**Kick-off: AC servo motor, 400 W**

Our buyer makes feed and indexing axes for a large packaging machine builder, who reopens prices every year. They need a three-phase permanent-magnet servo motor with a position encoder and two flying leads, 20,000 a year. Our works cost must start at 70 euros and leave room to fall.

**Ratings.** 200 V, 1.27 N m at 3,000 rpm, 3.82 N m peak, 5,000 rpm at most.

**Machine side, fixed.**
- Flange 80 mm square, pilot 70 h7 and 3 mm high.
- Four M6 screws on a 90 mm circle, put in from behind; heads are 10 mm across and need a straight key.
- Shaft 14 h6 with a 5 x 5 x 20 key, tip 34 mm before the mounting face.

**Drive side, fixed.** The encoder runs on 5 V and gives 2,000 pulses a turn, an index and three commutation signals, all as differential pairs. The drive limits current and cuts torque, so no holding brake is wanted.

**Room and mass.** At most 125 mm behind the mounting face and 2.0 kg. The lead exit may stand out on one side only, by 15 mm at most beyond the flange.

**Loads.** 196 N sideways at the middle of the key and 68 N thrust into the motor. Bearings must reach 20,000 hours at 3,000 rpm under both. Either lead must survive a 100 N pull.

**Surroundings.** Up to 40 °C, oil mist and splashes, no jets. The winding must stay within thermal class B at rated torque, bolted to an aluminium plate. The frame must be earthed through the power lead.

**Our shop.** We are a small-motor maker. Our press frees one piece a stroke, and we cannot staff winding by hand inside a stator.

The designer's answer:

**1. What the brief fixes**

The M6 screws sit 45 mm from the axis and their heads reach in to 40 mm. The body must therefore stay within 40 mm radius at the four corners, all the way back.

With the front bearing's centre 6 mm behind the mounting face and the rear one's at 70 mm, the side load acts 30 mm before the front bearing. That bearing carries 196 x 94 / 64 = 288 N and the rear one 92 N.

**2. The stator stack is the outer wall**

An aluminium tube round the stator would seal it easily. With a 3 mm wall, though, the stack would shrink from 79.8 to 73.8 mm, and the tube would add a part. I leave the stack bare between two brackets. Four M4 tie bolts run in the open, 46 mm apart across and 73 mm in height, so they take no iron away.

- Lips on each bracket centre the stack with 0.04 mm play on diameter.
- A 1 mm O-ring in a 0.8 mm deep groove seals each end with 20% squeeze.
- A spring pin at each end clocks and earths the stack. Peak torque puts 3.82 / 0.0399 = 96 N on a pin rated at 1.58 kN in double shear, so half that here.

**3. Coils wound outside the motor**

Twelve teeth with one coil each keep the coil ends about 4 mm high. A distributed winding would cross over itself and lengthen the motor.

A one-piece stator sheet would need winding through its bore. Twelve loose teeth would wind well, but with the yoke they take 1,300 press strokes a motor. I split each sheet in two instead: a star, whose slots are closed at the bore and open outward, and a yoke ring. That is 200 strokes. Finished bobbins slide on from outside, then the warm yoke shrinks onto the tips, 0.02 mm tight on each. The price is some flux lost through the 0.5 mm bridges between teeth.

The core is 100 sheets of 0.35 mm M270-35A, because eight poles at 3,000 rpm give 200 Hz. Each coil has 56 turns of 0.6 mm wire, and four in series make a phase. A ring-shaped board on the bobbins' 24 pins joins them, which replaces hand-made splices.

**4. Rotor and torque**

Sixteen neodymium tiles sit in two rows on a 33 mm core. At rated torque the shear on their surface is 1.27 / (2π x 0.0199² x 0.035) = 14.6 kPa, modest for this kind of motor. I estimate 1.50 N m at 2.8 A and 3.95 N m at 8 A with hot magnets, to be tested.

Twelve teeth and eight poles cog every 360 / 24 = 15 degrees, so the two rows stand 7.5 degrees apart and their main cogging cancels. At 5,000 rpm a 5.18 g tile pulls outward with about 26 N. Adhesive and glass tape hold it: the tape alone would see 8 x 26 / (2π x 17.5 x 0.15) = 13 MPa, and bears several hundred. The tape runs at 40.1 mm in a 41 mm bore, a gap of 0.45 mm.

**5. Shaft and bearings**

The front bearing is a 6904. Its 37 mm outside leaves 3 mm of metal to the retainer's M4 threads, which lie 47 mm apart. It locates the shaft between a collar and a circlip. The rear 6201 slides in its seat, so heat cannot jam the pair. A wave washer preloads it with 90 N, more than the 68 N thrust.

The thrust works against this preload, so the front bearing is worst off when the thrust is absent. Its equivalent load is then 0.56 x 288 + 2 x 90 = 341 N, and (6,400 / 341)³ million turns are about 37,000 hours at 3,000 rpm. The rear one's equivalent load is about 0.56 x 92 + 2 x 90 = 232 N, so the front one governs.

The shaft is C45. Bending stress is highest where the keyway ends, 12.5 mm from the load. Even on the 11 mm left there it is 32 x 196 x 12.5 / (π x 11³) = 19 MPa. Peak torque adds 15 MPa of shear, 32 MPa combined. Even tripled for the notch, that stays well below the 250 MPa or so that C45 bears in reversed bending.

**6. Encoder**

A resolver is tougher, but the drive wants square pulses and would need a converter. I use a glass disc between an infrared lamp and a single-chip sensor. Built into the motor, it shares the shaft and cover, which saves the bearings and housing of a bought unit.

The lines are 2π x 14.5 / 2,000 = 0.046 mm apart, so their shadow blurs quickly. The disc must run 0.5 mm from the sensor. Adding up castings and bearings would not hold that gap, so the hub is drawn back against a feeler gauge and locked. The moulded base turns 4 degrees each way for timing.

**7. Leads**

Leads leaving straight outward would need their bending room beyond the 15 mm limit. A low hood sends both rearward and stands 11.6 mm beyond the flange line. Encoder pairs pass a cast duct walled off from the winding, and the power cores have their own window. The earth core ends on bare metal of the rear bracket.

A steel ring crimped on each jacket is shut between two walls of the hood. At 100 N the thinner lead's ring presses on the upper half of its notch with about 18 MPa.

**8. Making it at 20,000 a year**

- **Brackets and cover:** die-cast A380. Milling the brackets from 80 mm bar would turn most of it to chips, which 70 euros does not allow. Iron would add about 0.6 kg. Casting asks for draft, even walls and 0.6 mm stock on machined faces. The front bearing seat and stack register are turned while the finished pilot is held.
- **Sheets:** yoke, star and rotor sheet each run from their own strip, as the press frees one piece a stroke.
- **Bobbins, hood, encoder base:** injection moulded; PBT-GF30 for the first two, PPS-GF40 for the base.
- **Shaft:** turned, milled in one set-up so that key, core groove and hub flat line up, then ground between centres.
- **Small parts:** balance plates and bearing retainer stamped, disc hub turned, cover gasket die-cut, hood gasket and grommets moulded in NBR, both circuit boards in FR4.
- **Bought:** bearings, seals, magnets, wire, disc, lamp, sensor, plugs and screws.

**9. Assembly and service**

1. Bond the star, push the wound bobbins on, shrink the welded yoke over them, solder the connection board, test and varnish.
2. Fit pin, O-ring and wave washer to the rear bracket. Pass the power cores through their window, screw the earth lug down, solder the phases and close the bracket onto the stack.
3. Press plates and sheets onto the shaft, bond and wrap the tiles, magnetise, balance, and press the rear bearing on.
4. Put the front bearing into its bracket, screw the retainer down, and add pin and O-ring. Press the rotor in and fit the circlip.
5. Lower the stator over the rotor on a guide; tighten the tie bolts.
6. Fit seal and key, then encoder base, disc and board. Set the gap, then plug in the encoder lead and the lamp.
7. Time the encoder, close cover and hood, and run the motor.

Four screws free the cover and give access to the encoder and the tie bolts. The shaft seal can be changed from the front.

**10. Check against the brief**

| Target | Verdict |
|---|---|
| 1.27 and 3.82 N m, 200 V | To be tested; peak margin is only about 3% by estimate. If it falls short, the stack must grow into the 14 mm of length left |
| 5,000 rpm | To be tested; about 180 V generated when cold, by estimate; the torque left there has to be worked out |
| Flange, pilot, shaft, key | Met as drawn: 80 mm square, pilot 69.98 x 3, shaft 14 with its tip at 34, key 5 x 5 x 20; pilot and shaft end need gauging |
| M6 heads and key | Met at nominal sizes, but with only 0.1 mm beside the stack; to be tried with holes at their limits, which the buyer must give. If they use up the gap, the stack must shrink. A wider washer does not fit |
| Encoder signals | To be tested; disc and sensor are made for them, but gap and timing are set by hand. Line drivers for the six pairs are not in the model yet and must go on the board |
| 125 mm | Met, 111 mm |
| 2.0 kg | 1.59 kg by size class, about 1.8 kg summed by piece; to be weighed |
| Lead exit 15 mm | Met, 11.6 mm |
| Bearings 20,000 h | Met by rating, 37,000 h |
| 100 N pull | To be tested; 18 MPa on the hood is low beside PBT-GF30's 120 MPa or so, but its wall's bending, to be calculated, and the rings' grip are open |
| Class B at 40 °C | To be tested; 2.8 A is 9.9 A/mm² and makes about 32 W in cold copper, 46 W at 130 °C |
| Oil mist, splashes | To be tested; the bonded sheets are part of the seal |
| Earth | Lug, pins and weld seams provide it; resistance to be tested |
| 70 euros | Not costed, nor is the room to fall; both are due before release. Served by castings, split sheets, machine-wound bobbins and the built-in encoder |

There is no temperature sensor in the winding, so its protection rests on the drive's estimate. We must ask the buyer whether the drive makes one.

design.py (build123d, millimetres) builds the pieces and their assembly, and ends with product, the parts list, where each made piece names the folder of its shop programs. Its other words: bodies: what moves as one, the first standing still; joins: how the copies of a body hold; joints: a tree, each at 0 in the pose drawn; flexible: thin and springy; cables: drawn only; order: each copy with the way it comes from, and how far; show: about six seconds of the product at work; stands: false if it is held, hung or bolted down; mounted: what a wall, door or bench holds; in_place: wound, tied or threaded where it sits; yearly: how many are made in a year; spec: the ratings, loads, sizes and flows of such a product; drives: what moves each axis; tools: tool points with their payload; tolerances: datums, sizes and fits that matter, by piece. Part 1 of 2:

FILE: design.py
"""AC servo motor, 400 W, 200 V, 80 mm frame, with an optical encoder and two flying leads.

Round pieces are built about z, the shaft's axis, which points to the rear; their +y is the side of the leads.
"""

import functools
import math

from build123d import *


AXIS_HEIGHT = 56
KEY_ANGLE = 84

# Outline of both brackets and the cover
FRAME = 80
WAIST_R = 39.9  # the corners stay free for the heads of M6 mounting screws, 10 across
BLOCK_W, BLOCK_R = 53, 3.5  # above and below, round the tie bolts
EAR_H, EAR_FLAT, EAR_TIP = 53, 34, 34.5  # at the sides
EAR_BEVEL, EAR_BEVEL_L = 0.8, 14  # along their slanting edges, toward the stack
BLEND = 0.8
DRAFT, CORE_DRAFT = 1, 2
ROOT_R = 0.6  # where ribs and bosses meet a wall
STOCK = 0.6  # on cast faces that are machined
LEAD_IN = 0.5

# Servo flange 80: pilot 70 h7, four M6 on a circle of 90
FLANGE_T, FLANGE_CORNER = 7.5, 5.5
PILOT_D, PILOT_H = 69.98, 3
MOUNT_CIRCLE, MOUNT_D, MOUNT_MOUTH = 90, 6.6, 7.8
COLLAR_D, COLLAR_H = 34, 6.5

# Stator core: a star with closed slots inside a yoke ring
STACK_AT, STATOR_D = 20.5, 2 * WAIST_R  # the mounting screws' heads pass it too
SHEET, SHEETS = 0.35, 100
STACK = SHEET * SHEETS
TEETH, TOOTH_W, TOOTH_TIP = 12, 6, 37
TOOTH_PLAY, TOOTH_GRIP = 0.03, 0.02  # at each flank and on each tip: the yoke is shrunk on at 150 C, with 0.04 of play a side
YOKE_BORE, STATOR_BORE = 73, 41
SHOE_AT, SHOE_W, BRIDGE = 21.8, 7.6, 0.5
TOOTH_ANGLES = [135 + k * 360 / TEETH for k in range(TEETH)]
WELD_ANGLES = (75, 105)  # two laser seams, sunk in notches on the underside, join all sheets of the yoke

# Joint between the stack and each bracket
LIP_H, LIP_GAP, LIP_LEAD = 2.5, 22, 0.3  # four lips centre the stack
REGISTER_D = STATOR_D + 0.04
ROOM_D, ROOM_DRAFT = 73.9, 1.2  # round the coil ends
ORING_BORE, ORING_CORD, GROOVE_W, GROOVE_DEEP = 75.2, 1, 1.3, 0.8  # a ring of 74 is stretched over the groove's inner wall, and stays there
PIN_D, PIN_L, PIN_WALL, PIN_CHAMFER, PIN_SLOT = 1.5, 8, 0.3, 0.35, 0.18  # ISO 8752
PIN_R, PIN_ANGLE = STATOR_D / 2, 114  # squeezed between a lip and the bare edges of a notch, it clocks and earths the stack
TIE_X, TIE_Y, TIE_L, TIE_THREAD, TIE_SHANK = 23, 36.5, 60, 21.5, 3.5
TIE_HOLE, TIE_TAP = 4.3, 10.5
TIE_SPOTS = [(x, y) for y in (TIE_Y, -TIE_Y) for x in (TIE_X, -TIE_X)]

# Front bracket, inside
SEAL_D, SEAL_W, SEAL_AT, SEAL_STOP_D = 30, 5, -5.5, 28.6
FRONT_BEARING = (20, 25.5, 32.5, 37, 9)  # 6904: bore, over the inner ring, inside the outer ring, outside, width
FRONT_BEARING_AT = 1.5
RETAINER_AT = FRONT_BEARING_AT + FRONT_BEARING[4]
FRONT_BOSS_AT = RETAINER_AT - 0.15  # the outer ring stands proud, so that the retainer bows over it and clamps it at its least width too
RETAINER_SPAN, FACE_HOLE = 47, 3.3  # M4, tapped from inside
RETAINER_T, RETAINER_BORE, RETAINER_D, RETAINER_EAR, RETAINER_HOLE, RETAINER_TAP = 1.5, 33, 43, 11, 4.5, 9.7
FRONT_BOSS_D, FRONT_WEB, FRONT_RIM, FRONT_RIB_H, RIB_T, SCREW_BOSS_D = 43, 0.5, 3, 8, 2, 8.5
RETAINER_SPOTS = [(RETAINER_SPAN / 2, 0), (-RETAINER_SPAN / 2, 0)]

# Rear bracket, measured from the stack's rear face
REAR_AT, REAR_L = STACK_AT + STACK, 24.5
HEAD_NOTCH_H, HEAD_NOTCH_R = 6, 3.8
REAR_WEB, REAR_BOSS_D, REAR_BOSS_AT, REAR_RIB_H = 3, 39, 8.5, 5
REAR_BEARING = (12, 18.4, 26.4, 32, 10)  # 6201
REAR_BEARING_AT, REAR_SEAT_D = 9.5, 32.01  # 32 H7: its outer ring slides
WAVE_W, WAVE_T, WAVE_H, WAVE_SPLIT = 3.4, 0.4, 2, 1.5  # 3.8 high and 33 across when free: it clings in the seat, and its 90 N outweigh the rated thrust
REAR_FLOOR = REAR_BEARING_AT + REAR_BEARING[4] + WAVE_H
ENCODER_PILOT_D = 24
BLIND_BOSS_H, M3_TAP = 11, 6.2
EARTH_SPOT, EARTH_AT, EARTH_TAP, EARTH_ANGLE = (-26.5, 3.5), 14.5, 6, 70
LUG_T, LUG_BARREL, LUG_REACH = 0.75, 3.3, 11  # ring terminal M4
LOCK_D, LOCK_W, LOCK_T = 7.6, 1.5, 0.9  # spring lock washer M4, DIN 127 B
DUCT_FROM, DUCT_TO, DUCT_W, DUCT_FLOOR, DUCT_WALL = 25.5, 35.8, 13.2, 12.4, 1.8  # it leads the encoder's pairs past the winding room, walled off from it
PAD_Y, PAD_FROM = 39.4, 7  # flat under the lead hood
WINDOW_AT, WINDOW_L, WINDOW_R, WINDOW_DEEP = 16, 6.6, 2.5, 7.5  # one into the duct, one into the winding room

# Encoder cover, measured from its rim
BODY_L = 111
SEAM, GASKET_T, GASKET_INSET = 0.8, 1, 0.2
COVER_AT = REAR_AT + REAR_L + SEAM
COVER_L = BODY_L - COVER_AT
COVER_EDGE = 1
COVER_BORE, COVER_END, COVER_DRAFT, GASKET_BORE = 76, 1.7, 1.5, 73
COVER_SCREW_X, COVER_SCREW_Y, COVER_SEAT, COVER_WELL_D, COVER_BOSS_D = 30.5, 20, 4.5, 6.5, 10
SPIGOT_D, SPIGOT_HOLE, SPIGOT_DEEP, M3_CLEAR = 6.2, 6.5, 1.5, 3.4  # they locate the cover and limit the gasket's squeeze
POCKET_X, POCKET_Y, POCKET_D, POCKET_DEEP = 21.7, 35.2, 6.2, 24
COVER_SPOTS = [(x, y) for y in (COVER_SCREW_Y, -COVER_SCREW_Y) for x in (COVER_SCREW_X, -COVER_SCREW_X)]
LABEL_W, LABEL_L, LABEL_T, LABEL_R, LABEL_AT = 34, 20, 0.2, 1, 18.5

# Winding; x runs out along the tooth, z from the middle of the stack
BOBBIN_OVER, BOBBIN_DRAFT = 1.05, 0.5
BOBBIN_PLAY, BOBBIN_END_PLAY = 0.1, 0.2  # a side; a stack is counted to its height within half a sheet
COIL_FROM, COIL_KNEE, COIL_TO, COIL_THIN, COIL_THICK = SHOE_AT + 1, 27.3, 31.8, 1.8, 3  # layers of 13, 13, 13, 10 and 7 turns
CHEEK_INNER_W, CHEEK_OUTER_W, CHEEK_OVER = 11.4, 14.6, 4.2
POST_T, POST_W, POST_H, REST_W = 2.6, 9.4, 3.3, 2.6
POST_AT = STACK / 2 + CHEEK_OVER
WIRE_D, WIRE_WRAP_BORE, WIRE_WRAP_H = 0.6, 1, 1.2  # each end goes twice round its pin
COIL_PIN_W, COIL_PIN_L, COIL_PIN_SPAN, COIL_PIN_SEAT, COIL_PIN_DEEP = 0.64, 6, 6, 0.8, 2.2  # the pin's corners bite into its round seat
COIL_PIN_X = COIL_TO + POST_T / 2
WIRING_AT = 5.6  # the connection board's seat behind the stack
WIRING_D, WIRING_BORE, BOARD_T, COIL_PIN_HOLE = 71, 44, 1.6, 1.3  # each of the 24 pins may stand 0.2 off its place
PHASE_R, PHASE_ANGLES, PHASE_HOLE = 24.7, (110, 123, 136), 1.2  # pads of U, V and W

# Rotor
POLES, STAGGER = 8, 7.5  # two rows of tiles, offset against cogging
CORE_D, CORE_BORE, LUG_W, LUG_H = 33, 22, 0.9, 0.5
CORE_SHEET = 0.5
TAB_W, TAB_AT, TAB_PLAY, TAB_GROOVE_AT = 3, 10, 0.04, 9.8  # each sheet's tab runs in a groove of the shaft, in line with the key and the hub's flat
ROW_SHEETS = round(STACK / 2 / CORE_SHEET)
MAGNET_D, MAGNET_CROWN, MAGNET_ANGLE, WRAP_T = 39.8, 12, 41, 0.15
MAGNET_END_PLAY = 0.15  # a side, to the balance plate and to the other row's lugs; a row is counted to its height within half a sheet
MAGNET_L = STACK / 2 - 2 * MAGNET_END_PLAY
PLATE_D, PLATE_T = 36, 2

# Shaft, measured from the mounting face; its end is 14 h6 with a key 5 x 5 to DIN 6885
TIP_AT, SHOULDER_AT, END_D, END_FILLET = -34, -8, 14, 0.8
KEY_W, KEY_L, KEYWAY_DEEP = 5, 20, 3
KEYWAY_W = KEY_W - 0.03  # P9: the key sits tight
CENTRE_D = 3.2
TRACK_D = 19.97  # under the seal's lip
CLIP_GROOVE_D, CLIP_SLOT, CLIP_T = 19, 1.3, 1.2  # DIN 471
BEARING_GRIP, CORE_GRIP = 0.01, 0.03  # all three seats are ground: k5 for the bearings, p6 for the core
SHAFT_COLLAR_D, NECK_D, TAIL_D, STUB_D, STUB_FLAT = 24, 16, 10.4, 7.98, 3.5
RELIEF_W, RELIEF_DEEP = 1.5, 0.25  # run-out for the grinding wheel

# Encoder, measured from the rear bracket's rear face
ENCODER_AT = REAR_AT + REAR_L
BASE_D, BASE_T, BASE_BORE, BASE_PLAY, BASE_SPIGOT_H = 57, 2.5, 19, 0.2, 2.5
CRUSH_RIBS, CRUSH_D, CRUSH = 6, 1.2, 0.04  # ribs on the spigot centre it without play
BASE_SCREW_R, BASE_EAR_W, TIMING = 31.5, 9, 4  # slots let it turn 4 degrees each way; tab, flats and pins leave 2 degrees at most to take up
PILLAR_R, PILLAR_D, PILLAR_H, PILLAR_PILOT, PILLAR_GRIP = 24.5, 5.8, 16.5, 2.5, 9.5
PEG_X, PEG_D, PEG_HOLE, PEG_SLOT, PEG_H, PEG_POST_D = 23, 2, 2.05, 2.8, 2.4, 3.4  # two pegs locate the board, in a hole and a slot
TRACK_R, LAMP_AT, LAMP_D, LAMP_RIM, LAMP_H, LAMP_LEGS = 14.5, 5.5, 4.7, 5.4, 5.7, 2.54  # its lens ends 2.9 before the disc
TOWER_D, TOWER_H = 8.4, 8.5
HUB_AT, HUB_L, HUB_D, HUB_BORE, HUB_FLANGE_D, HUB_FLANGE_T, HUB_SCREW_AT = 10.5, 13.5, 14.9, 8, 20, 2.5, 10  # it rests on the shaft's last shoulder until the disc's gap is set
HUB_FLAT = 6.5  # opposite the set screw; it clocks the disc's tracks
DISC_D, DISC_BORE, DISC_T = 33, 15, 1  # its tracks face the sensor, and are centred on the hub's bore under a microscope while the cement is wet
SENSOR_W, SENSOR_T, SENSOR_GAP = 5, 0.9, 0.5  # its reticle lies on the chip; the gap to the disc is set with a feeler gauge
BOARD_D, BOARD_BORE, BOARD_FLAT, BOARD_HOLE = 58, 17, 22.5, 3.2
BOARD_W = 54  # a driver passes it to the base's screws
SOCKET_L, SOCKET_H, SOCKET_PITCH, SOCKET_ENDS, PLUG_OUT = 4.05, 4.25, 1.25, 4.5, 2.5  # JST GH
SOCKETS = {"Board": (8, (6.2, BOARD_FLAT - 1), 0), "Pole": (6, (-7.3, BOARD_FLAT - 1), 0), "Lamp": (2, (0, 1.5 - BOARD_D / 2), 180)}  # ways, mouth and turn
BASE_SPOTS = [(BASE_SCREW_R, 0), (-BASE_SCREW_R, 0)]
TAIL_AT = ENCODER_AT + HUB_AT + HUB_L

# Lead hood, with a room for each lead; z points away from the motor, y to the front, from the middle of the windows
SIGNAL_ROOM, POWER_ROOM, HOOD_FRONT, HOOD_H, HOOD_WALL, HOOD_R = 12.6, 9, 6.5, 11.4, 1.8, 5
HOOD_W = SIGNAL_ROOM + POWER_ROOM + 3 * HOOD_WALL
HOOD_SCREW_X, HOOD_SCREW_Y, HOOD_EAR_D, HOOD_EAR_T, HOOD_TAP = 18, 0, 9, 3.7, 4.4  # the screws' holes are blind
FOOT_D, FOOT_HOLE = 6.4, 6.8  # the feet pass the gasket and limit its squeeze
GROMMET_L, LEAD_H = 5, 5
GROMMET_SQUEEZE, GROMMET_SIDE, GROMMET_GRIP = 1.2, 0.3, 0.4  # in height, at each side and on its lead, which it seals
GROMMET_END = WINDOW_L / 2 + GROMMET_L
RING_L, RING_BITE, RING_OVER, RING_PLAY = 3, 0.6, 1.6, 0.25  # a ring, crimped into each jacket and shut in between two walls, takes pull and push
HOOD_BACK = GROMMET_END + RING_L + 2 * (RING_PLAY + HOOD_WALL)
NOTCH_PLAY, HOOD_RELIEF = 0.4, 0.5  # round the leads, and over the cover
LINER_T, LINER_L, LINER_PLAY = 0.8, 5, 0.05  # the gasket lines both windows, so that no wire touches metal
SIGNAL_X, POWER_X = (HOOD_W - SIGNAL_ROOM) / 2 - HOOD_WALL, HOOD_WALL - (HOOD_W - POWER_ROOM) / 2
SIGNAL_D, POWER_D, CORE_WIRE_D, PAIR_D, LAMP_WIRE_D = 7, 5, 1.5, 1.2, 0.8
WAYS = [(SIGNAL_X, SIGNAL_ROOM, SIGNAL_D), (POWER_X, POWER_ROOM, POWER_D)]
HOOD_SPOTS = [(HOOD_SCREW_X, HOOD_SCREW_Y), (-HOOD_SCREW_X, HOOD_SCREW_Y)]

BOOT_SPOT, BOOT_HEADING = (31.5, 241), 101
BOOT_NECK_D, BOOT_NECK_L, BOOT_FLARE_L, BOOT_W, BOOT_H, BOOT_L = 10.5, 34, 20, 18.5, 15, 84
BOOT_WALL, BOOT_STRETCH = 1.5, 0.55  # a side, over the plug
SLEEVE_SPOT, SLEEVE_HEADING, SLEEVE_D, SLEEVE_L = (74, 222, 8), 58, 5.2, 13
POWER_PLUG_SPOT, POWER_PLUG_HEADING = (72.5, 258), 58
POWER_PLUG_W, POWER_PLUG_H, POWER_PLUG_L, POWER_PITCH = 12.9, 5, 17, 3  # contacts at 3 mm bear the 8 A peak

ON_BASE = (Align.CENTER, Align.CENTER, Align.MIN)
HANGING = (Align.CENTER, Align.CENTER, Align.MAX)


def polar(radius, angle):
    return radius * math.cos(math.radians(angle)), radius * math.sin(math.radians(angle))


def slope(depth, angle):
    return depth * math.tan(math.radians(angle))


EAR_ANGLE = math.degrees(math.atan2(FRAME / 2 - EAR_TIP, (EAR_H - EAR_FLAT) / 2))
EAR_ANGLES = (EAR_ANGLE, 180 - EAR_ANGLE, 180 + EAR_ANGLE, -EAR_ANGLE)
PIN_SPOT = polar(PIN_R, PIN_ANGLE)
PILLAR_SPOTS = [polar(PILLAR_R, 45 + 90 * k) for k in range(4)]
PHASE_SPOTS = [polar(PHASE_R, angle) for angle in PHASE_ANGLES]
PEG_SPOTS = [(PEG_X, 0), (-PEG_X, 0)]
COIL_PIN_SPOTS = [polar(math.hypot(COIL_PIN_X, COIL_PIN_SPAN / 2), angle + side * math.degrees(math.atan2(COIL_PIN_SPAN / 2, COIL_PIN_X))) for angle in TOOTH_ANGLES for side in (-1, 1)]


def outline(points, plane=Plane.XY):
    """A sketch through corners (u, v), or (u, v, radius) where the corner is rounded."""
    with BuildSketch(plane) as sketch:
        Polygon(*[p[:2] for p in points], align=None)
        for u, v, radius in (p for p in points if len(p) > 2):
            fillet(sketch.vertices().sort_by_distance((u, v, 0))[0], radius)
    return sketch.sketch


def half_section(points):
    """Corners (radius, z) of something round."""
    return outline(points, Plane.XZ)


def drafted(sketch, height, angle):
    """The sketch extruded, with its sides leaning in by the angle."""
    with BuildPart() as prism:
        extrude(sketch, amount=height)
        plane = Plane(sketch.faces()[0])
        draft(prism.faces().filter_by(lambda f: abs(f.normal_at().dot(plane.z_dir)) < 0.5), plane, math.copysign(1, height) * angle)
    return prism.part


def taper_pin(d, height, draft, down=False):
    """A cone that is d across at z = 0 and narrows by the draft, upward or downward."""
    with BuildPart() as pin:
        z = -height if down else height
        revolve(half_section([(0, 0), (d / 2, 0), (d / 2 - slope(height, draft), z), (0, z)]))
    return pin.part


def tapped_hole(d, core, deep, up=False):
    """A blind thread from z = 0, with the drilled hole and its point beyond it."""
    way, drilled = 1 if up else -1, deep + 2 * (d - core) + 0.2
    with BuildPart() as hole:
        revolve(half_section([(0, 0), (d / 2, 0), (d / 2, way * deep), (core / 2, way * deep), (core / 2, way * drilled), (0, way * (drilled + slope(core / 2, 20)))]))
    return hole.part


# Housings


def body_outline(z=0):
    with BuildSketch(Plane.XY.offset(z)) as sketch:
        Circle(WAIST_R)
        RectangleRounded(BLOCK_W, FRAME, BLOCK_R)
        ear = [(FRAME / 2, -EAR_FLAT / 2), (FRAME / 2, EAR_FLAT / 2), (EAR_TIP, EAR_H / 2), (-EAR_TIP, EAR_H / 2)]
        Polygon(*ear, *[(-x, -y) for x, y in ear], align=None)
        Rectangle(FRAME, FRAME, mode=Mode.INTERSECT)
        fillet(sketch.vertices().filter_by(lambda v: abs(math.hypot(v.X, v.Y) - WAIST_R) < 0.01 and max(abs(v.X), abs(v.Y)) < EAR_TIP), BLEND)
        fillet(sketch.vertices().filter_by(lambda v: abs(abs(v.X) - EAR_TIP) < 0.01 or abs(abs(v.Y) - EAR_FLAT / 2) < 0.01), 2 * BLEND)
    return sketch.sketch


def between_lips(stock=0):
    """What is open between the four lips, from the stack's face (z = 0) outward."""
    with BuildPart() as room:
        with BuildSketch(Plane.XY.offset(stock)):
            Rectangle(2 * FRAME, LIP_GAP - 2 * stock)
            Rectangle(LIP_GAP - 2 * stock, 2 * FRAME)
        extrude(amount=2 * LIP_H, taper=-3 * CORE_DRAFT if stock else 0)
        if stock:
            with Locations((0, 0, stock)):
                add(taper_pin(REGISTER_D - 1.5 * stock, 2 * LIP_H, -2 * CORE_DRAFT))
    return room.part


def bevel_from(length):
    """How far from the axis the bevels begin, on the lips of a bracket that is so long up to the stack."""
    return polar(FRAME / 2, EAR_ANGLE)[0] + polar(EAR_FLAT / 2, EAR_ANGLE)[1] - slope(STOCK + length + LIP_H, DRAFT) - EAR_BEVEL


def ear_bevels(length):
    """What they take off the lips, from the stack's face (z = 0) outward."""
    r, over = bevel_from(length), 2 * EAR_BEVEL
    with BuildPart() as wedges:
        for angle in EAR_ANGLES:
            extrude(outline([(r, LIP_H), (r + over, LIP_H), (r + over, LIP_H - over)], Plane.XZ.rotated((0, 0, angle))), amount=EAR_BEVEL_L / 2, both=True)
    return wedges.part


def register(seat, way):
    """Turned contour of a bracket's lips and the seat of the stack, from outside in."""
    r, top = REGISTER_D / 2, seat + way * LIP_H
    return [(FRAME * 0.6, top), (r + LIP_LEAD, top), (r, top - way * LIP_LEAD), (r, seat), (ROOM_D / 2 - 1, seat)]


def ring_groove(seat, way):
    inner, floor = ORING_BORE / 2, seat - way * GROOVE_DEEP
    return half_section([(inner, seat), (inner, floor), (inner + GROOVE_W, floor), (inner + GROOVE_W, seat)])


FRONT_FACE = [(SEAL_STOP_D / 2 - 1, -COLLAR_H), (COLLAR_D / 2 - 0.3, -COLLAR_H), (COLLAR_D / 2, 0.3 - COLLAR_H), (COLLAR_D / 2, -PILOT_H, 0.6),
              (PILOT_D / 2 - LEAD_IN, -PILOT_H), (PILOT_D / 2, LEAD_IN - PILOT_H), (PILOT_D / 2, 0), (FRAME * 0.7, 0)]
SEAL_SEAT = [(SEAL_D / 2 + 0.4, -COLLAR_H), (SEAL_D / 2, 0.8 - COLLAR_H), (SEAL_D / 2, SEAL_AT + SEAL_W), (SEAL_STOP_D / 2 - 1, SEAL_AT + SEAL_W)]
FRONT_SEAT = [(RETAINER_SPAN / 2 + SCREW_BOSS_D / 2 + 1, FRONT_BOSS_AT), (FRONT_BEARING[3] / 2 + LEAD_IN, FRONT_BOSS_AT), (FRONT_BEARING[3] / 2, FRONT_BOSS_AT - LEAD_IN),
              (FRONT_BEARING[3] / 2, FRONT_BEARING_AT), (SEAL_STOP_D / 2, FRONT_BEARING_AT), (SEAL_STOP_D / 2, SEAL_AT + SEAL_W - 1)]
REAR_SEAT = [(REAR_BOSS_D / 2 + 1, REAR_BOSS_AT), (REAR_SEAT_D / 2 + LEAD_IN, REAR_BOSS_AT), (REAR_SEAT_D / 2, REAR_BOSS_AT + LEAD_IN),
             (REAR_SEAT_D / 2, REAR_FLOOR), (ENCODER_PILOT_D / 2, REAR_FLOOR), (ENCODER_PILOT_D / 2, REAR_L + 1)]
REAR_FACE = [(ENCODER_PILOT_D / 2 - 1, REAR_L), (FRAME * 0.6, REAR_L)]


def turned_away(contour, z):
    """All that lies between a turned contour and the level z."""
    return half_section([*contour, (contour[-1][0], z), (contour[0][0], z)])


def bored_away(contour, z):
    """All that lies inside a bored contour, up to the level z."""
    return half_section([*contour, (0, contour[-1][1]), (0, z), (contour[0][0], z)])


@functools.cache
def front_casting():
    """The front bracket as it leaves the die, which parts at the flange's face."""
    face, boss, room, seat = -STOCK, FRONT_BOSS_AT + STOCK, ROOM_D / 2, STACK_AT + STOCK
    with BuildPart() as casting:
        with BuildSketch(Plane.XY.offset(face)) as flange:
            Rectangle(FRAME, FRAME)
            chamfer(flange.vertices(), FLANGE_CORNER)
        extrude(amount=FLANGE_T + STOCK, taper=DRAFT)
        add(drafted(body_outline(face), STACK_AT + LIP_H + 2 * STOCK, DRAFT))
        with Locations((0, 0, STACK_AT)):
            add(between_lips(STOCK), mode=Mode.SUBTRACT)
        with Locations((0, 0, face)):
            add(taper_pin(PILOT_D + 2 * STOCK, PILOT_H, 2 * CORE_DRAFT, down=True))
            add(taper_pin(COLLAR_D + 3 * STOCK, COLLAR_H, 2 * CORE_DRAFT, down=True))
        # Room for the coil ends, round the bearing boss
        foot = room - slope(seat - FRONT_RIM, ROOM_DRAFT)
        revolve(half_section([(0, seat), (0, boss), (FRONT_BOSS_D / 2, boss), (FRONT_BOSS_D / 2 + slope(boss, CORE_DRAFT), FRONT_WEB, 1.2),
                              (PILOT_D / 2 - 5, FRONT_WEB, 2), (PILOT_D / 2 - 2, FRONT_RIM, 2), (foot, FRONT_RIM, 1.2), (room, seat)]), mode=Mode.SUBTRACT)
        with BuildSketch():
            with PolarLocations((room + FRONT_BOSS_D / 2) / 2, 4, 45):
                Rectangle(room - FRONT_BOSS_D / 2 + 2, RIB_T + 2 * slope(FRONT_RIB_H, CORE_DRAFT))  # ribs
        extrude(amount=FRONT_RIB_H, taper=CORE_DRAFT)
        fillet(casting.edges(Select.NEW), ROOT_R)
        with Locations(*RETAINER_SPOTS):
            add(taper_pin(SCREW_BOSS_D + 2 * slope(boss, CORE_DRAFT), boss, CORE_DRAFT))
        fillet(casting.edges(Select.NEW).filter_by(lambda e: FRONT_WEB / 2 < e.center().Z < boss - 1), ROOT_R)
        # Cored bores
        bore, stop, seal = FRONT_BEARING[3] / 2 - STOCK / 2, SEAL_STOP_D / 2 - STOCK, SEAL_D / 2 - STOCK / 2
        revolve(half_section([(0, boss), (bore, boss), (bore - 0.45, FRONT_BEARING_AT + STOCK, ROOT_R), (stop + 0.2, FRONT_BEARING_AT + STOCK), (stop, face), (stop + 0.1, SEAL_AT + SEAL_W - STOCK),
                              (seal - 0.4, SEAL_AT + SEAL_W - STOCK), (seal, face - COLLAR_H), (0, face - COLLAR_H)]), mode=Mode.SUBTRACT)
        with Locations((0, 0, FLANGE_T)), PolarLocations(MOUNT_CIRCLE / 2, 4, 45):
            add(taper_pin(MOUNT_D - STOCK, FLANGE_T + STOCK, 1.5 * CORE_DRAFT, down=True), mode=Mode.SUBTRACT)
    return casting.part


def make_front_bracket():
    with BuildPart() as bracket:
        add(front_casting())
        revolve(turned_away(FRONT_FACE, -2 * COLLAR_H), mode=Mode.SUBTRACT)
        revolve(bored_away(SEAL_SEAT, -2 * COLLAR_H), mode=Mode.SUBTRACT)
        revolve(bored_away(FRONT_SEAT, STACK_AT), mode=Mode.SUBTRACT)
        revolve(turned_away(register(STACK_AT, 1), 2 * STACK_AT), mode=Mode.SUBTRACT)
        revolve(ring_groove(STACK_AT, 1), mode=Mode.SUBTRACT)
        with Locations((0, 0, STACK_AT)):
            add(between_lips(), mode=Mode.SUBTRACT)
            add(ear_bevels(STACK_AT), mode=Mode.SUBTRACT)
        with Locations(Plane.XY.rotated((180, 0, 0))), PolarLocations(MOUNT_CIRCLE / 2, 4, 45):
            CounterSinkHole(MOUNT_D / 2, MOUNT_MOUTH / 2, FLANGE_T + 1, 90)
        with Locations((0, 0, STACK_AT + LIP_H)), Locations(*TIE_SPOTS):
            add(tapped_hole(4, 3.3, TIE_TAP), mode=Mode.SUBTRACT)
        with Locations((0, 0, RETAINER_AT)), Locations(*RETAINER_SPOTS):
            Cylinder(FACE_HOLE / 2, RETAINER_AT + COLLAR_H, align=HANGING, mode=Mode.SUBTRACT)
            Cylinder(4 / 2, RETAINER_TAP, align=HANGING, mode=Mode.SUBTRACT)
        with Locations((*PIN_SPOT, STACK_AT)):
            Cylinder(PIN_D / 2, PIN_L, mode=Mode.SUBTRACT)
    return bracket.part


def duct_outline(z, wall=0):
    with BuildSketch(Plane.XY.offset(z)) as sketch:
        with Locations((SIGNAL_X, DUCT_FROM - wall)):
            Rectangle(DUCT_W + 2 * wall, FRAME, align=(Align.CENTER, Align.MIN))
        Circle(DUCT_TO + wall, mode=Mode.INTERSECT)
        fillet(sketch.vertices().filter_by(lambda v: v.Y < DUCT_FROM + 1 or not wall), WINDOW_R + wall)
    return sketch.sketch


@functools.cache
def rear_casting():
    """The rear bracket as it leaves the die, which parts at the rear face."""
    face, web, room, boss = REAR_L + STOCK, REAR_L - REAR_WEB, ROOM_D / 2, REAR_BOSS_AT - STOCK
    with BuildPart() as casting:
        add(drafted(body_outline(face), -(REAR_L + LIP_H + 2 * STOCK), DRAFT))
        with Locations(Rot(180, 0, 0)):
            add(between_lips(STOCK), mode=Mode.SUBTRACT)
        # Room for the coil ends and the cores of the leads
        revolve(half_section([(0, -STOCK), (room, -STOCK), (room - slope(web, ROOM_DRAFT), web, BLEND), (REAR_BOSS_D / 2 + slope(web - boss, CORE_DRAFT), web, BLEND),
                              (REAR_BOSS_D / 2, boss), (0, boss)]), mode=Mode.SUBTRACT)
        with BuildSketch(Plane.XY.offset(web)):
            for angle in [*(math.degrees(math.atan2(y, x)) for x, y in COVER_SPOTS), 270]:
                with PolarLocations((room + REAR_BOSS_D / 2) / 2, 1, angle):
                    Rectangle(room - REAR_BOSS_D / 2 + 2, RIB_T + 2 * slope(REAR_RIB_H, CORE_DRAFT))  # ribs
        extrude(amount=-REAR_RIB_H, taper=CORE_DRAFT)
        fillet(casting.edges(Select.NEW), ROOT_R)
        with Locations((0, 0, REAR_L)), Locations(*COVER_SPOTS):
            add(taper_pin(SCREW_BOSS_D - 1, BLIND_BOSS_H, CORE_DRAFT, down=True))
        fillet(casting.edges(Select.NEW).filter_by(lambda e: e.center().Z < web + 0.01), ROOT_R)
        with BuildSketch(Plane.XY.offset(web)):
            with GridLocations(2 * BASE_SCREW_R + 3, 1, 2, 1):
                SlotOverall(SCREW_BOSS_D + 1.5, SCREW_BOSS_D - 1.5)  # for the encoder's screws
        extrude(amount=REAR_WEB + 1.5 - BLIND_BOSS_H, taper=CORE_DRAFT)
        with Locations((*EARTH_SPOT, REAR_L)):
            add(taper_pin(SCREW_BOSS_D + 0.5, REAR_L - EARTH_AT + STOCK, CORE_DRAFT, down=True))
        add(drafted(duct_outline(DUCT_FLOOR - DUCT_WALL, DUCT_WALL), web + 1 - DUCT_FLOOR + DUCT_WALL, -CORE_DRAFT))
        add(drafted(duct_outline(DUCT_FLOOR), face - DUCT_FLOOR, -CORE_DRAFT), mode=Mode.SUBTRACT)  # open to the encoder's room only
        fillet(casting.edges(Select.LAST).filter_by(lambda e: abs(e.center().Z - DUCT_FLOOR) < 0.01), ROOT_R)
        bore, pilot = REAR_SEAT_D / 2 - STOCK / 2, ENCODER_PILOT_D / 2 - STOCK / 2
        revolve(half_section([(0, boss), (bore, boss), (bore - 0.5, REAR_FLOOR - STOCK, ROOT_R), (pilot, REAR_FLOOR - STOCK), (pilot - 0.35, face), (0, face)]), mode=Mode.SUBTRACT)
    return casting.part


def windows(inset):
    with BuildSketch() as sketch:
        for x, room, _ in WAYS:
            with Locations((x, 0)):
                RectangleRounded(room - 2 * inset, WINDOW_L - 2 * inset, WINDOW_R - inset)
    return sketch.sketch


def make_rear_bracket():
    with BuildPart() as bracket:
        add(rear_casting())
        revolve(turned_away(REAR_FACE, 2 * REAR_L), mode=Mode.SUBTRACT)
        revolve(bored_away(REAR_SEAT, 0), mode=Mode.SUBTRACT)
        revolve(turned_away(register(0, -1), -REAR_L), mode=Mode.SUBTRACT)
        revolve(ring_groove(0, -1), mode=Mode.SUBTRACT)
        with Locations(Rot(180, 0, 0)):
            add(between_lips(), mode=Mode.SUBTRACT)
            add(ear_bevels(REAR_L), mode=Mode.SUBTRACT)
        with BuildSketch(Plane.XY.offset(REAR_L)):
            reach = 3 * HEAD_NOTCH_R
            with Locations(*[(x + math.copysign(reach / 2 - HEAD_NOTCH_R, x), y + math.copysign(reach / 2 - HEAD_NOTCH_R, y)) for x, y in TIE_SPOTS]):
                RectangleRounded(reach, reach, HEAD_NOTCH_R)  # for the tie bolts' heads
        extrude(amount=-HEAD_NOTCH_H, mode=Mode.SUBTRACT)
        with Locations((0, 0, REAR_L)):
            with Locations(*TIE_SPOTS):
                Hole(TIE_HOLE / 2)
            with Locations(*COVER_SPOTS):
                Cylinder(SPIGOT_HOLE / 2, SPIGOT_DEEP, align=HANGING, mode=Mode.SUBTRACT)
                add(tapped_hole(3, 2.5, SPIGOT_DEEP + M3_TAP), mode=Mode.SUBTRACT)
            with Locations(*BASE_SPOTS):
                add(tapped_hole(3, 2.5, M3_TAP), mode=Mode.SUBTRACT)
        with Locations((*EARTH_SPOT, EARTH_AT)):
            Cylinder(SCREW_BOSS_D / 2 + 0.75, 2 * STOCK, align=HANGING, mode=Mode.SUBTRACT)  # bare metal under the earth lug
            add(tapped_hole(4, 3.3, EARTH_TAP, up=True), mode=Mode.SUBTRACT)
        with Locations(PIN_SPOT):
            Cylinder(PIN_D / 2, PIN_L, mode=Mode.SUBTRACT)
        # Seat of the lead hood
        with Locations((0, PAD_Y, PAD_FROM)):
            Box(FRAME, 2, REAR_L, align=(Align.CENTER, Align.MIN, Align.MIN), mode=Mode.SUBTRACT)
        with Locations(Location((0, PAD_Y, WINDOW_AT), (-90, 0, 0))) as pad:
            with BuildSketch(*pad.locations):
                add(windows(0))
            extrude(amount=-WINDOW_DEEP, mode=Mode.SUBTRACT)
            with Locations(*HOOD_SPOTS):
                add(tapped_hole(3, 2.5, HOOD_TAP), mode=Mode.SUBTRACT)
    return bracket.part


def cover_screw_holes():
    with BuildPart() as holes:
        with Locations((0, 0, COVER_SEAT)), Locations(*COVER_SPOTS):
            add(taper_pin(M3_CLEAR, COVER_SEAT + SEAM + SPIGOT_DEEP, -CORE_DRAFT, down=True))
    return holes.part


def make_encoder_cover():
    pockets = [(x, y) for x in (POCKET_X, -POCKET_X) for y in (POCKET_Y, -POCKET_Y)]
    with BuildPart() as cover:
        add(drafted(body_outline(), COVER_L, DRAFT))
        fillet(cover.faces().sort_by(Axis.Z)[-1].edges(), COVER_EDGE)
        with BuildSketch(mode=Mode.PRIVATE) as mouth:
            Circle(COVER_BORE / 2)
            with Locations(*COVER_SPOTS, *pockets):
                Circle(COVER_BOSS_D / 2, mode=Mode.SUBTRACT)
            fillet(mouth.vertices().filter_by(lambda v: abs(v.Y) > 1), 2.5)
        add(drafted(mouth.sketch, COVER_L - COVER_END, COVER_DRAFT), mode=Mode.SUBTRACT)
        fillet(cover.faces().filter_by(Plane.XY).sort_by(Axis.Z)[-2].edges(), BLEND)
        with Locations(*pockets):
            add(taper_pin(POCKET_D, POCKET_DEEP, CORE_DRAFT), mode=Mode.SUBTRACT)  # they core out the corners
        with Locations(*COVER_SPOTS):
            add(taper_pin(SPIGOT_D, SEAM + SPIGOT_DEEP, 2 * CORE_DRAFT, down=True))
            with Locations((0, 0, COVER_SEAT)):
                add(taper_pin(COVER_WELL_D, COVER_L, -COVER_DRAFT), mode=Mode.SUBTRACT)  # wells for the screws
        add(cover_screw_holes(), mode=Mode.SUBTRACT)
    return cover.part


def make_cover_gasket():
    with BuildPart() as gasket:
        with BuildSketch(mode=Mode.PRIVATE) as opening:
            Circle(GASKET_BORE / 2)
            with Locations(*COVER_SPOTS):
                Circle(COVER_BOSS_D / 2 + 0.5, mode=Mode.SUBTRACT)  # the screws lie outside the sealed room
            fillet(opening.vertices().filter_by(lambda v: abs(v.Y) > 1), 2)
        with BuildSketch():
            add(body_outline())
            offset(amount=-GASKET_INSET)
            add(opening.sketch, mode=Mode.SUBTRACT)
            with Locations(*COVER_SPOTS):
                Circle(SPIGOT_HOLE / 2, mode=Mode.SUBTRACT)
        extrude(amount=GASKET_T)
    return gasket.part


def make_label():
    with BuildPart() as label:
        with BuildSketch():
            RectangleRounded(LABEL_W, LABEL_L, LABEL_R)
        extrude(amount=LABEL_T)
    return label.part


def make_bearing_retainer():
    with BuildPart() as retainer:
        with BuildSketch() as plate:
            Circle(RETAINER_D / 2)
            SlotCenterToCenter(RETAINER_SPAN, RETAINER_EAR)
            fillet(plate.vertices().filter_by(lambda v: abs(math.hypot(v.X, v.Y) - RETAINER_D / 2) < 0.01), 2)
            Circle(RETAINER_BORE / 2, mode=Mode.SUBTRACT)
            with Locations(*RETAINER_SPOTS):
                Circle(RETAINER_HOLE / 2, mode=Mode.SUBTRACT)
        extrude(amount=RETAINER_T)
    return retainer.part


# Stator


def make_yoke_lamination():
    with BuildPart() as yoke:
        with BuildSketch():
            Circle(STATOR_D / 2)
            Circle(YOKE_BORE / 2, mode=Mode.SUBTRACT)
            with PolarLocations(TOOTH_TIP - TOOTH_GRIP, TEETH, TOOTH_ANGLES[0]):
                Rectangle(3, TOOTH_W + 2 * TOOTH_PLAY, align=(Align.MAX, Align.CENTER), mode=Mode.SUBTRACT)  # they key the teeth
            with Locations(*[polar(PIN_R, angle) for angle in (PIN_ANGLE, *WELD_ANGLES)]):
                Circle(PIN_D / 2, mode=Mode.SUBTRACT)  # for the pins and the two seams
        extrude(amount=SHEET)
    return yoke.part


def star_corners():
    half = [(SHOE_AT, SHOE_W / 2), (SHOE_AT, TOOTH_W / 2), (TOOTH_TIP, TOOTH_W / 2)]
    tooth = [*[(x, -y) for x, y in half], *half[::-1], polar(STATOR_BORE / 2 + BRIDGE, 180 / TEETH)]
    return [polar(math.hypot(x, y), angle + math.degrees(math.atan2(y, x))) for angle in TOOTH_ANGLES for x, y in tooth]


def make_star_lamination():
    with BuildPart() as star:
        with BuildSketch():
            Polygon(*star_corners(), align=None)
            Circle(STATOR_BORE / 2, mode=Mode.SUBTRACT)
        extrude(amount=SHEET)
    return star.part


def round_tooth(x, over):
    """The outline that runs round a tooth at that distance from it."""
    with BuildSketch(Plane.YZ.offset(x)) as sketch:
        RectangleRounded(TOOTH_W + 2 * over, STACK + 2 * (over + BOBBIN_END_PLAY - BOBBIN_PLAY), over - BOBBIN_PLAY)
    return sketch.sketch


def bobbin_cores():
    """The tooth's tunnel, and the holes of the two pins."""
    with BuildPart() as tunnel:
        with BuildSketch(Plane.YZ.offset(COIL_TO + 1)):
            Rectangle(TOOTH_W + 2 * BOBBIN_PLAY, STACK + 2 * BOBBIN_END_PLAY)
        extrude(amount=SHOE_AT - COIL_TO - 1, taper=-BOBBIN_DRAFT)
    with BuildPart() as holes:
        with Locations((COIL_PIN_X, 0, POST_AT)), GridLocations(1, COIL_PIN_SPAN, 1, 2):
            Cylinder(COIL_PIN_SEAT / 2, COIL_PIN_DEEP, align=HANGING)
    return tunnel.part, holes.part


def make_bobbin():
    with BuildPart() as bobbin:
        extrude(round_tooth(SHOE_AT + 0.5, BOBBIN_OVER), amount=COIL_TO - SHOE_AT)
        for start, width in ((SHOE_AT, CHEEK_INNER_W), (COIL_TO, CHEEK_OUTER_W)):
            with BuildSketch(Plane.XZ):
                with Locations((start + 0.5, 0)):
                    Rectangle(1, STACK + 2 * CHEEK_OVER)
            extrude(amount=width / 2, both=True, taper=BOBBIN_DRAFT)
        with BuildSketch(Plane.XZ):
            with Locations((COIL_PIN_X, POST_AT - POST_H / 2)):
                Rectangle(POST_T, POST_H)  # carries the pins
        extrude(amount=POST_W / 2, both=True, taper=BOBBIN_DRAFT)
        with Locations((COIL_PIN_X, 0, STACK / 2 + WIRING_AT)):
            Box(POST_T - 0.6, REST_W, POST_H, align=HANGING)  # holds the connection board clear of the wire's ends
        add(bobbin_cores(), mode=Mode.SUBTRACT)
    return bobbin.part


def make_coil():
    with BuildPart() as coil:
        loft([round_tooth(x, BOBBIN_OVER + thick) for x, thick in ((COIL_FROM, COIL_THIN), (COIL_KNEE, COIL_THICK), (COIL_TO, COIL_THICK))], ruled=True)
        extrude(round_tooth(COIL_FROM, BOBBIN_OVER), amount=COIL_TO - COIL_FROM, mode=Mode.SUBTRACT)
        with Locations((COIL_PIN_X, 0, POST_AT)), GridLocations(1, COIL_PIN_SPAN, 1, 2):
            Box(POST_T, WIRE_D, WIRE_D, align=(Align.MAX, Align.CENTER, Align.MIN))
            with Locations((-POST_T, 0, WIRE_D)):
                Box(WIRE_D, WIRE_D, COIL_THICK, align=HANGING)
            Cylinder(WIRE_WRAP_BORE / 2 + WIRE_D, WIRE_WRAP_H, align=ON_BASE)
            Cylinder(WIRE_WRAP_BORE / 2, WIRE_WRAP_H, align=ON_BASE, mode=Mode.SUBTRACT)
    return coil.part


def make_coil_pin():
    with BuildPart() as pin:
        Box(COIL_PIN_W, COIL_PIN_W, COIL_PIN_L, align=ON_BASE)
        chamfer(pin.edges().filter_by(Axis.Z, reverse=True), 0.15)
    return pin.part


def make_connection_board():
    with BuildPart() as board:
        with BuildSketch():
            Circle(WIRING_D / 2)
            Circle(WIRING_BORE / 2, mode=Mode.SUBTRACT)
            with Locations(*COIL_PIN_SPOTS):
                Circle(COIL_PIN_HOLE / 2, mode=Mode.SUBTRACT)
            with Locations(*PHASE_SPOTS):
                Circle(PHASE_HOLE / 2, mode=Mode.SUBTRACT)
        extrude(amount=BOARD_T)
    return board.part


# Rotor

CORE_AT = STACK_AT - PLATE_T
NECK_AT = REAR_AT + PLATE_T + 1
REAR_JOURNAL_AT = REAR_AT + REAR_BEARING_AT
TAIL_FROM = REAR_JOURNAL_AT + REAR_BEARING[4] + 1
STUB_AT = ENCODER_AT + HUB_AT
# Lengths of the shaft: diameter, from, to
FRONT_STEPS = [(END_D, TIP_AT, SHOULDER_AT), (TRACK_D, SHOULDER_AT, FRONT_BEARING_AT), (FRONT_BEARING[0] + BEARING_GRIP, FRONT_BEARING_AT, RETAINER_AT)]
REAR_STEPS = [(CORE_BORE + CORE_GRIP, CORE_AT, NECK_AT), (NECK_D, NECK_AT, REAR_JOURNAL_AT), (REAR_BEARING[0] + BEARING_GRIP, REAR_JOURNAL_AT, TAIL_FROM),
              (TAIL_D, TAIL_FROM, STUB_AT), (STUB_D, STUB_AT, TAIL_AT)]
# Grooves: diameter, from, width
FRONT_GROOVES = [(CLIP_GROOVE_D, FRONT_BEARING_AT - CLIP_SLOT, CLIP_SLOT), (FRONT_BEARING[0] - 2 * RELIEF_DEEP, RETAINER_AT - RELIEF_W, RELIEF_W)]
REAR_GROOVES = [(CORE_BORE - 2 * RELIEF_DEEP, CORE_AT, RELIEF_W / 2), (REAR_BEARING[0] - 2 * RELIEF_DEEP, REAR_JOURNAL_AT, RELIEF_W), (HUB_BORE - 2 * RELIEF_DEEP, STUB_AT, RELIEF_W)]


def make_shaft():
    with BuildPart() as shaft:
        for d, start, end in [*FRONT_STEPS, (SHAFT_COLLAR_D, RETAINER_AT, CORE_AT), *REAR_STEPS]:
            with Locations((0, 0, start)):
                Cylinder(d / 2, end - start, align=ON_BASE)
        rim = lambda d, z: shaft.edges().filter_by(GeomType.CIRCLE).filter_by(lambda e: abs(e.radius - d / 2) < 0.001 and abs(e.arc_center.Z - z) < 0.001)
        fillet(rim(END_D, SHOULDER_AT), END_FILLET)
        for d, z in [*((d, start) for d, start, _ in FRONT_STEPS[:2]), *((d, end) for d, _, end in REAR_STEPS)]:
            chamfer(rim(d, z), LEAD_IN)
        for d, start, width in FRONT_GROOVES + REAR_GROOVES:
            revolve(half_section([(d / 2, start), (SHAFT_COLLAR_D, start), (SHAFT_COLLAR_D, start + width), (d / 2, start + width)]), mode=Mode.SUBTRACT)
        with Locations((0, 0, TIP_AT), Location((0, 0, TAIL_AT), (180, 0, 0))):
            Cone(CENTRE_D / 2, 0, slope(CENTRE_D / 2, 60), align=ON_BASE, mode=Mode.SUBTRACT)  # centre holes
        with BuildSketch(Plane.YZ.offset(END_D / 2 - KEYWAY_DEEP)):
            with Locations((0, TIP_AT)):
                SlotCenterToCenter(2 * KEY_L, KEYWAY_W, rotation=90)  # keyway, open at the tip
        extrude(amount=KEY_W, mode=Mode.SUBTRACT)
        with BuildSketch(Plane.YZ.offset(TAB_GROOVE_AT)):
            with Locations((0, NECK_AT)):
                SlotCenterToCenter(2 * (NECK_AT - STACK_AT), TAB_W + TAB_PLAY, rotation=90)  # for the tabs of the core
        extrude(amount=TAB_W, mode=Mode.SUBTRACT)
        with Locations((STUB_FLAT, 0, TAIL_AT)):
            Box(2, STUB_D, 2 * (HUB_L - HUB_SCREW_AT), align=(Align.MIN, Align.CENTER, Align.MAX), mode=Mode.SUBTRACT)  # for the hub's set screw
    return shaft.part


def make_rotor_lamination():
    """The poles lie half the stagger beside the tab, so that a row of sheets that are turned over gives all of it."""
    with BuildPart() as core:
        with BuildSketch() as sheet:
            Circle(CORE_D / 2)
            with PolarLocations(CORE_D / 2, POLES, 180 / POLES + STAGGER / 2):
                Rectangle(2 * LUG_H, LUG_W)  # they space the tiles
            Circle(CORE_BORE / 2, mode=Mode.SUBTRACT)
            with Locations((TAB_AT, 0)):
                Rectangle(2, TAB_W, align=(Align.MIN, Align.CENTER))
            fillet(sheet.vertices().filter_by(lambda v: abs(v.X - TAB_AT) < 0.001 and abs(v.Y) < TAB_W), 0.3)
        extrude(amount=CORE_SHEET)
    return core.part


def make_balance_plate():
    with BuildPart() as plate:
        Cylinder(PLATE_D / 2, PLATE_T, align=ON_BASE)
        Hole(CORE_BORE / 2)
    return plate.part


def make_magnet():
    with BuildPart() as magnet:
        with BuildSketch():
            Polygon((0, 0), polar(MAGNET_D, -MAGNET_ANGLE / 2), polar(MAGNET_D, MAGNET_ANGLE / 2), align=None)
            with Locations((MAGNET_D / 2 - MAGNET_CROWN, 0)):
                Circle(MAGNET_CROWN, mode=Mode.INTERSECT)
            Circle(CORE_D / 2 + 0.02, mode=Mode.SUBTRACT)
        extrude(amount=MAGNET_L)
    return magnet.part


def make_magnet_wrap():
    with BuildPart() as wrap:
        for over, mode in ((WRAP_T, Mode.ADD), (0, Mode.SUBTRACT)):
            with BuildSketch():
                RegularPolygon(MAGNET_D / 2 - MAGNET_CROWN, POLES)
                offset(amount=MAGNET_CROWN + over)  # taut from crown to crown
            extrude(amount=STACK / 2, mode=mode)
    return wrap.part


# Encoder


def base_pilot_holes():
    with BuildPart() as holes:
        with Locations((0, 0, PILLAR_H)), Locations(*PILLAR_SPOTS):
            add(taper_pin(PILLAR_PILOT + 0.05, PILLAR_GRIP, 0.5, down=True))
    return holes.part


def peg_post():
    """Its shoulder stays under the board, which lies on the four pillars."""
    shoulder, tip, r = PILLAR_H - 0.3, PILLAR_H + PEG_H, PEG_D / 2
    with BuildPart() as post:
        revolve(half_section([(0, 0), (PEG_POST_D / 2 + slope(shoulder, DRAFT), 0), (PEG_POST_D / 2, shoulder), (r, shoulder), (r, tip - LEAD_IN), (r - 0.3, tip), (0, tip)]))
    return post.part

def make_encoder_base():
    with BuildPart() as base:
        with BuildSketch() as plate:
            Circle(BASE_D / 2)
            RectangleRounded(2 * BASE_SCREW_R + BASE_EAR_W, BASE_EAR_W + 2 * slope(BASE_SCREW_R, TIMING), BASE_EAR_W / 2)
            with Locations((0, BOARD_FLAT)):
                Rectangle(BASE_D, BASE_D, align=(Align.CENTER, Align.MIN), mode=Mode.SUBTRACT)  # clear of the duct
            for side in (0, 180):
                SlotArc(Edge.make_circle(BASE_SCREW_R, start_angle=side - TIMING, end_angle=side + TIMING), M3_CLEAR, mode=Mode.SUBTRACT)
        extrude(amount=BASE_T)
        add(taper_pin(ENCODER_PILOT_D - BASE_PLAY, BASE_SPIGOT_H, 0.5, down=True))
        with PolarLocations((ENCODER_PILOT_D - CRUSH_D) / 2 + CRUSH, CRUSH_RIBS):
            add(taper_pin(CRUSH_D, BASE_SPIGOT_H, DRAFT, down=True))
        add(taper_pin(BASE_BORE, BASE_T, -DRAFT), mode=Mode.SUBTRACT)
        add(taper_pin(BASE_BORE, BASE_SPIGOT_H, -DRAFT, down=True), mode=Mode.SUBTRACT)
        with Locations(*PILLAR_SPOTS):
            add(taper_pin(PILLAR_D + 2 * slope(PILLAR_H, DRAFT), PILLAR_H, DRAFT))
            fillet(base.edges(Select.NEW).filter_by(lambda e: abs(e.center().Z - BASE_T) < 0.01), ROOT_R)
            add(taper_pin(PILLAR_D - 2.4, PILLAR_H - PILLAR_GRIP - 1.5, DRAFT), mode=Mode.SUBTRACT)
        add(base_pilot_holes(), mode=Mode.SUBTRACT)
        with Locations(*PEG_SPOTS):
            add(peg_post())
            fillet(base.edges(Select.NEW).filter_by(lambda e: abs(e.center().Z - BASE_T) < 0.01), ROOT_R)
        with Locations((0, -TRACK_R)):
            add(taper_pin(TOWER_D + 2 * slope(TOWER_H, DRAFT), TOWER_H, DRAFT))  # holds the lamp
            with Locations((0, 0, LAMP_AT)):
                add(taper_pin(LAMP_RIM + 0.1, TOWER_H, -0.5), mode=Mode.SUBTRACT)
        with BuildSketch(Plane.XY.offset(BASE_T)):
            with Locations((0, -TRACK_R - TOWER_D / 2)):
                SlotCenterToCenter(TOWER_D, LAMP_LEGS + 1.2, rotation=90)  # for the lamp's legs
        extrude(amount=TOWER_H, taper=-DRAFT, mode=Mode.SUBTRACT)
    return base.part


HUB_CONTOUR = [(HUB_D / 2 - LEAD_IN, HUB_L), (HUB_D / 2, HUB_L - LEAD_IN), (HUB_D / 2, HUB_FLANGE_T), (HUB_FLANGE_D / 2 - 0.3, HUB_FLANGE_T), (HUB_FLANGE_D / 2, HUB_FLANGE_T - 0.3), (HUB_FLANGE_D / 2, 0)]


def make_disc_hub():
    with BuildPart() as hub:
        revolve(half_section([(HUB_BORE / 2 + 0.3, 0), (HUB_BORE / 2, 0.3), (HUB_BORE / 2, HUB_L), *HUB_CONTOUR]))
        with Locations(Location((0, 0, HUB_SCREW_AT), (0, 90, 0))):
            Cylinder(3 / 2, HUB_D, align=ON_BASE, mode=Mode.SUBTRACT)
        with Locations((-HUB_FLAT, 0, HUB_FLANGE_T)):
            Box(HUB_D, HUB_D, HUB_L, align=(Align.MAX, Align.CENTER, Align.MIN), mode=Mode.SUBTRACT)
    return hub.part


def make_code_disc():
    with BuildPart() as disc:
        with BuildSketch():
            Circle(DISC_D / 2)
            Circle(DISC_BORE / 2, mode=Mode.SUBTRACT)
            with Locations((-HUB_FLAT - (DISC_BORE - HUB_D) / 2, 0)):
                Rectangle(2, DISC_BORE, align=(Align.MAX, Align.CENTER))  # the flat, to which index and pole tracks are printed
        extrude(amount=DISC_T)
    return disc.part


def make_lamp():
    with BuildPart() as lamp:
        revolve(half_section([(0, 0), (LAMP_RIM / 2, 0), (LAMP_RIM / 2, 0.6), (LAMP_D / 2, 0.6), (LAMP_D / 2, LAMP_H, LAMP_D / 3), (0, LAMP_H)]))
        with GridLocations(LAMP_LEGS, 1, 2, 1):
            Box(0.45, 0.45, 2, align=HANGING)
            with Locations((0, 0.225, -2)):
                Box(0.45, 4.725, 0.45, align=(Align.CENTER, Align.MAX, Align.CENTER))
    return lamp.part


def make_photo_sensor():
    with BuildPart() as sensor:
        Box(SENSOR_W, SENSOR_W, SENSOR_T, align=HANGING)
    return sensor.part


def make_encoder_board():
    with BuildPart() as board:
        with BuildSketch():
            Circle(BOARD_D / 2)
            Rectangle(BOARD_W, 2 * BOARD_D, mode=Mode.INTERSECT)
            with Locations((0, BOARD_FLAT)):
                Rectangle(BOARD_D, BOARD_D, align=(Align.CENTER, Align.MIN), mode=Mode.SUBTRACT)
            Circle(BOARD_BORE / 2, mode=Mode.SUBTRACT)
            with Locations(*PILLAR_SPOTS):
                Circle(BOARD_HOLE / 2, mode=Mode.SUBTRACT)
            with Locations(PEG_SPOTS[0]):
                Circle(PEG_HOLE / 2, mode=Mode.SUBTRACT)
            with Locations(PEG_SPOTS[1]):
                SlotOverall(PEG_SLOT, PEG_HOLE, mode=Mode.SUBTRACT)
        extrude(amount=BOARD_T)
    return board.part


def socket_width(ways):
    return (ways - 1) * SOCKET_PITCH + SOCKET_ENDS


def board_plug_body(ways, play=0):
    width = socket_width(ways) - 2
    with BuildPart() as body:
        with Locations((0, 1 - SOCKET_L, 0.6 - play)):
            Box(width + 2 * play, SOCKET_L - 1 + PLUG_OUT, SOCKET_H - 1.6 + 2 * play, align=(Align.CENTER, Align.MIN, Align.MIN))
            Box(0.6 * width + 2 * play, SOCKET_L - 1 + PLUG_OUT, SOCKET_H - 1.1 + 2 * play, align=(Align.CENTER, Align.MIN, Align.MIN))  # key
        with BuildSketch(Plane.YZ):
            with Locations((-1.5, SOCKET_H - 0.5)):
                Polygon((-1.2 - play, 0), (play, 0), (play, 0.35 + play), align=None)  # latch
        extrude(amount=0.2 * width + play, both=True)
    return body.part


def make_board_socket(ways):
    with BuildPart() as socket:
        Box(socket_width(ways), SOCKET_L, SOCKET_H, align=(Align.CENTER, Align.MAX, Align.MIN))
        add(board_plug_body(ways, 0.02), mode=Mode.SUBTRACT)
    return socket.part


def make_board_plug(ways):
    with BuildPart() as plug:
        add(board_plug_body(ways))
    return plug.part


# Lead exit and plugs


def hood_body(inset):
    with BuildPart() as body:
        with BuildSketch():
            with Locations((0, (HOOD_FRONT - HOOD_BACK) / 2)):
                Rectangle(HOOD_W - 2 * inset, HOOD_FRONT + HOOD_BACK - 2 * inset)
        extrude(amount=HOOD_H - inset, taper=DRAFT)
        fillet(body.edges().filter_by(lambda e: e.center().Z > 1 and e.center().Y > -HOOD_BACK / 2), HOOD_R - inset)
    return body.part


def hood_screw_holes():
    with BuildPart() as holes:
        with Locations((0, 0, -SEAM)), Locations(*HOOD_SPOTS):
            add(taper_pin(M3_CLEAR, SEAM + HOOD_EAR_T, -DRAFT))
    return holes.part


def hood_notches():
    """For the leads, through both cross walls; and the relief where the hood reaches over the cover."""
    with BuildPart() as notches:
        for x, _, lead in WAYS:
            with BuildSketch(Plane.XZ.offset(HOOD_BACK + 1)):
                with Locations((x, LEAD_H)):
                    Circle((lead + NOTCH_PLAY) / 2)
                    Trapezoid(lead + NOTCH_PLAY + 2 * slope(LEAD_H, CORE_DRAFT), LEAD_H, 90 - CORE_DRAFT, align=(Align.CENTER, Align.MAX))
            extrude(amount=GROMMET_END - HOOD_BACK - 1.5)
        with Locations((0, -GROMMET_END - HOOD_WALL / 2)):
            Box(2 * HOOD_W, HOOD_BACK, HOOD_RELIEF, align=(Align.CENTER, Align.MAX, Align.MIN))
    return notches.part


def hood_rooms():
    """The inside, less the wall between the leads, the wall between grommets and rings, and the ribs before the grommets."""
    with BuildPart() as rooms:
        add(hood_body(HOOD_WALL))
        with BuildSketch():
            with Locations((SIGNAL_X - (SIGNAL_ROOM + HOOD_WALL) / 2, 0)):
                Rectangle(HOOD_WALL, 2 * HOOD_BACK)
            with Locations((0, -GROMMET_END - HOOD_WALL / 2)):
                Rectangle(HOOD_W, HOOD_WALL)
            with Locations(*[(x + side * (room + 1) / 2, 0.75 - WINDOW_L / 2) for x, room, _ in WAYS for side in (1, -1)]):
                Rectangle(3, 1.2)
        extrude(amount=HOOD_H, taper=-0.5, mode=Mode.SUBTRACT)
    return rooms.part


def make_lead_hood():
    with BuildPart() as hood:
        add(hood_body(0))
        with BuildSketch():
            with Locations((0, HOOD_SCREW_Y)):
                SlotCenterToCenter(2 * HOOD_SCREW_X, HOOD_EAR_D)
        extrude(amount=HOOD_EAR_T, taper=DRAFT)
        fillet(hood.edges(Select.NEW).filter_by(lambda e: e.center().Z > 0.1), ROOT_R)
        add(hood_rooms(), mode=Mode.SUBTRACT)
        add(hood_notches(), mode=Mode.SUBTRACT)
        with Locations(*HOOD_SPOTS):
            add(taper_pin(FOOT_D, SEAM, CORE_DRAFT, down=True))
        add(hood_screw_holes(), mode=Mode.SUBTRACT)
    return hood.part


def grommet(x, room, lead):
    """Moulded lying on its face: z runs along the lead, y up from the gasket; the round corner lies to the hood's outside."""
    outer, high = math.copysign(room / 2 + GROMMET_SIDE, x), HOOD_H - HOOD_WALL + GROMMET_SQUEEZE
    with BuildPart() as block:
        extrude(outline([(-outer, 0), (outer, 0), (outer, high, HOOD_R - HOOD_WALL), (-outer, high)]), amount=GROMMET_L, dir=(0, 0, 1))
        with Locations((0, LEAD_H)):
            Hole((lead - GROMMET_GRIP) / 2)
    return block.part


def make_lead_grommet():
    return grommet(*WAYS[0])


def make_power_grommet():
    return grommet(*WAYS[1])


def make_crimp_ring(lead):
    """As it is crimped."""
    with BuildPart() as ring:
        Cylinder((lead + RING_OVER) / 2, RING_L, align=ON_BASE)
        Hole((lead - RING_BITE) / 2)
        chamfer(ring.edges().filter_by(GeomType.CIRCLE).sort_by(SortBy.RADIUS)[:2], RING_BITE / 2)
    return ring.part


def make_hood_gasket():
    with BuildPart() as gasket:
        with BuildSketch():
            with Locations((0, (HOOD_FRONT + 0.8 - GROMMET_END) / 2)):
                RectangleRounded(HOOD_W + 2, HOOD_FRONT + 0.8 + GROMMET_END, 1)
            with Locations((0, HOOD_SCREW_Y)):
                SlotCenterToCenter(2 * HOOD_SCREW_X, FOOT_HOLE + 4)
            with Locations(*HOOD_SPOTS):
                Circle(FOOT_HOLE / 2, mode=Mode.SUBTRACT)
        extrude(amount=GASKET_T)
        extrude(windows(LINER_PLAY), amount=-LINER_L)
        extrude(windows(LINER_PLAY + LINER_T), amount=LINER_L, both=True, mode=Mode.SUBTRACT)
    return gasket.part
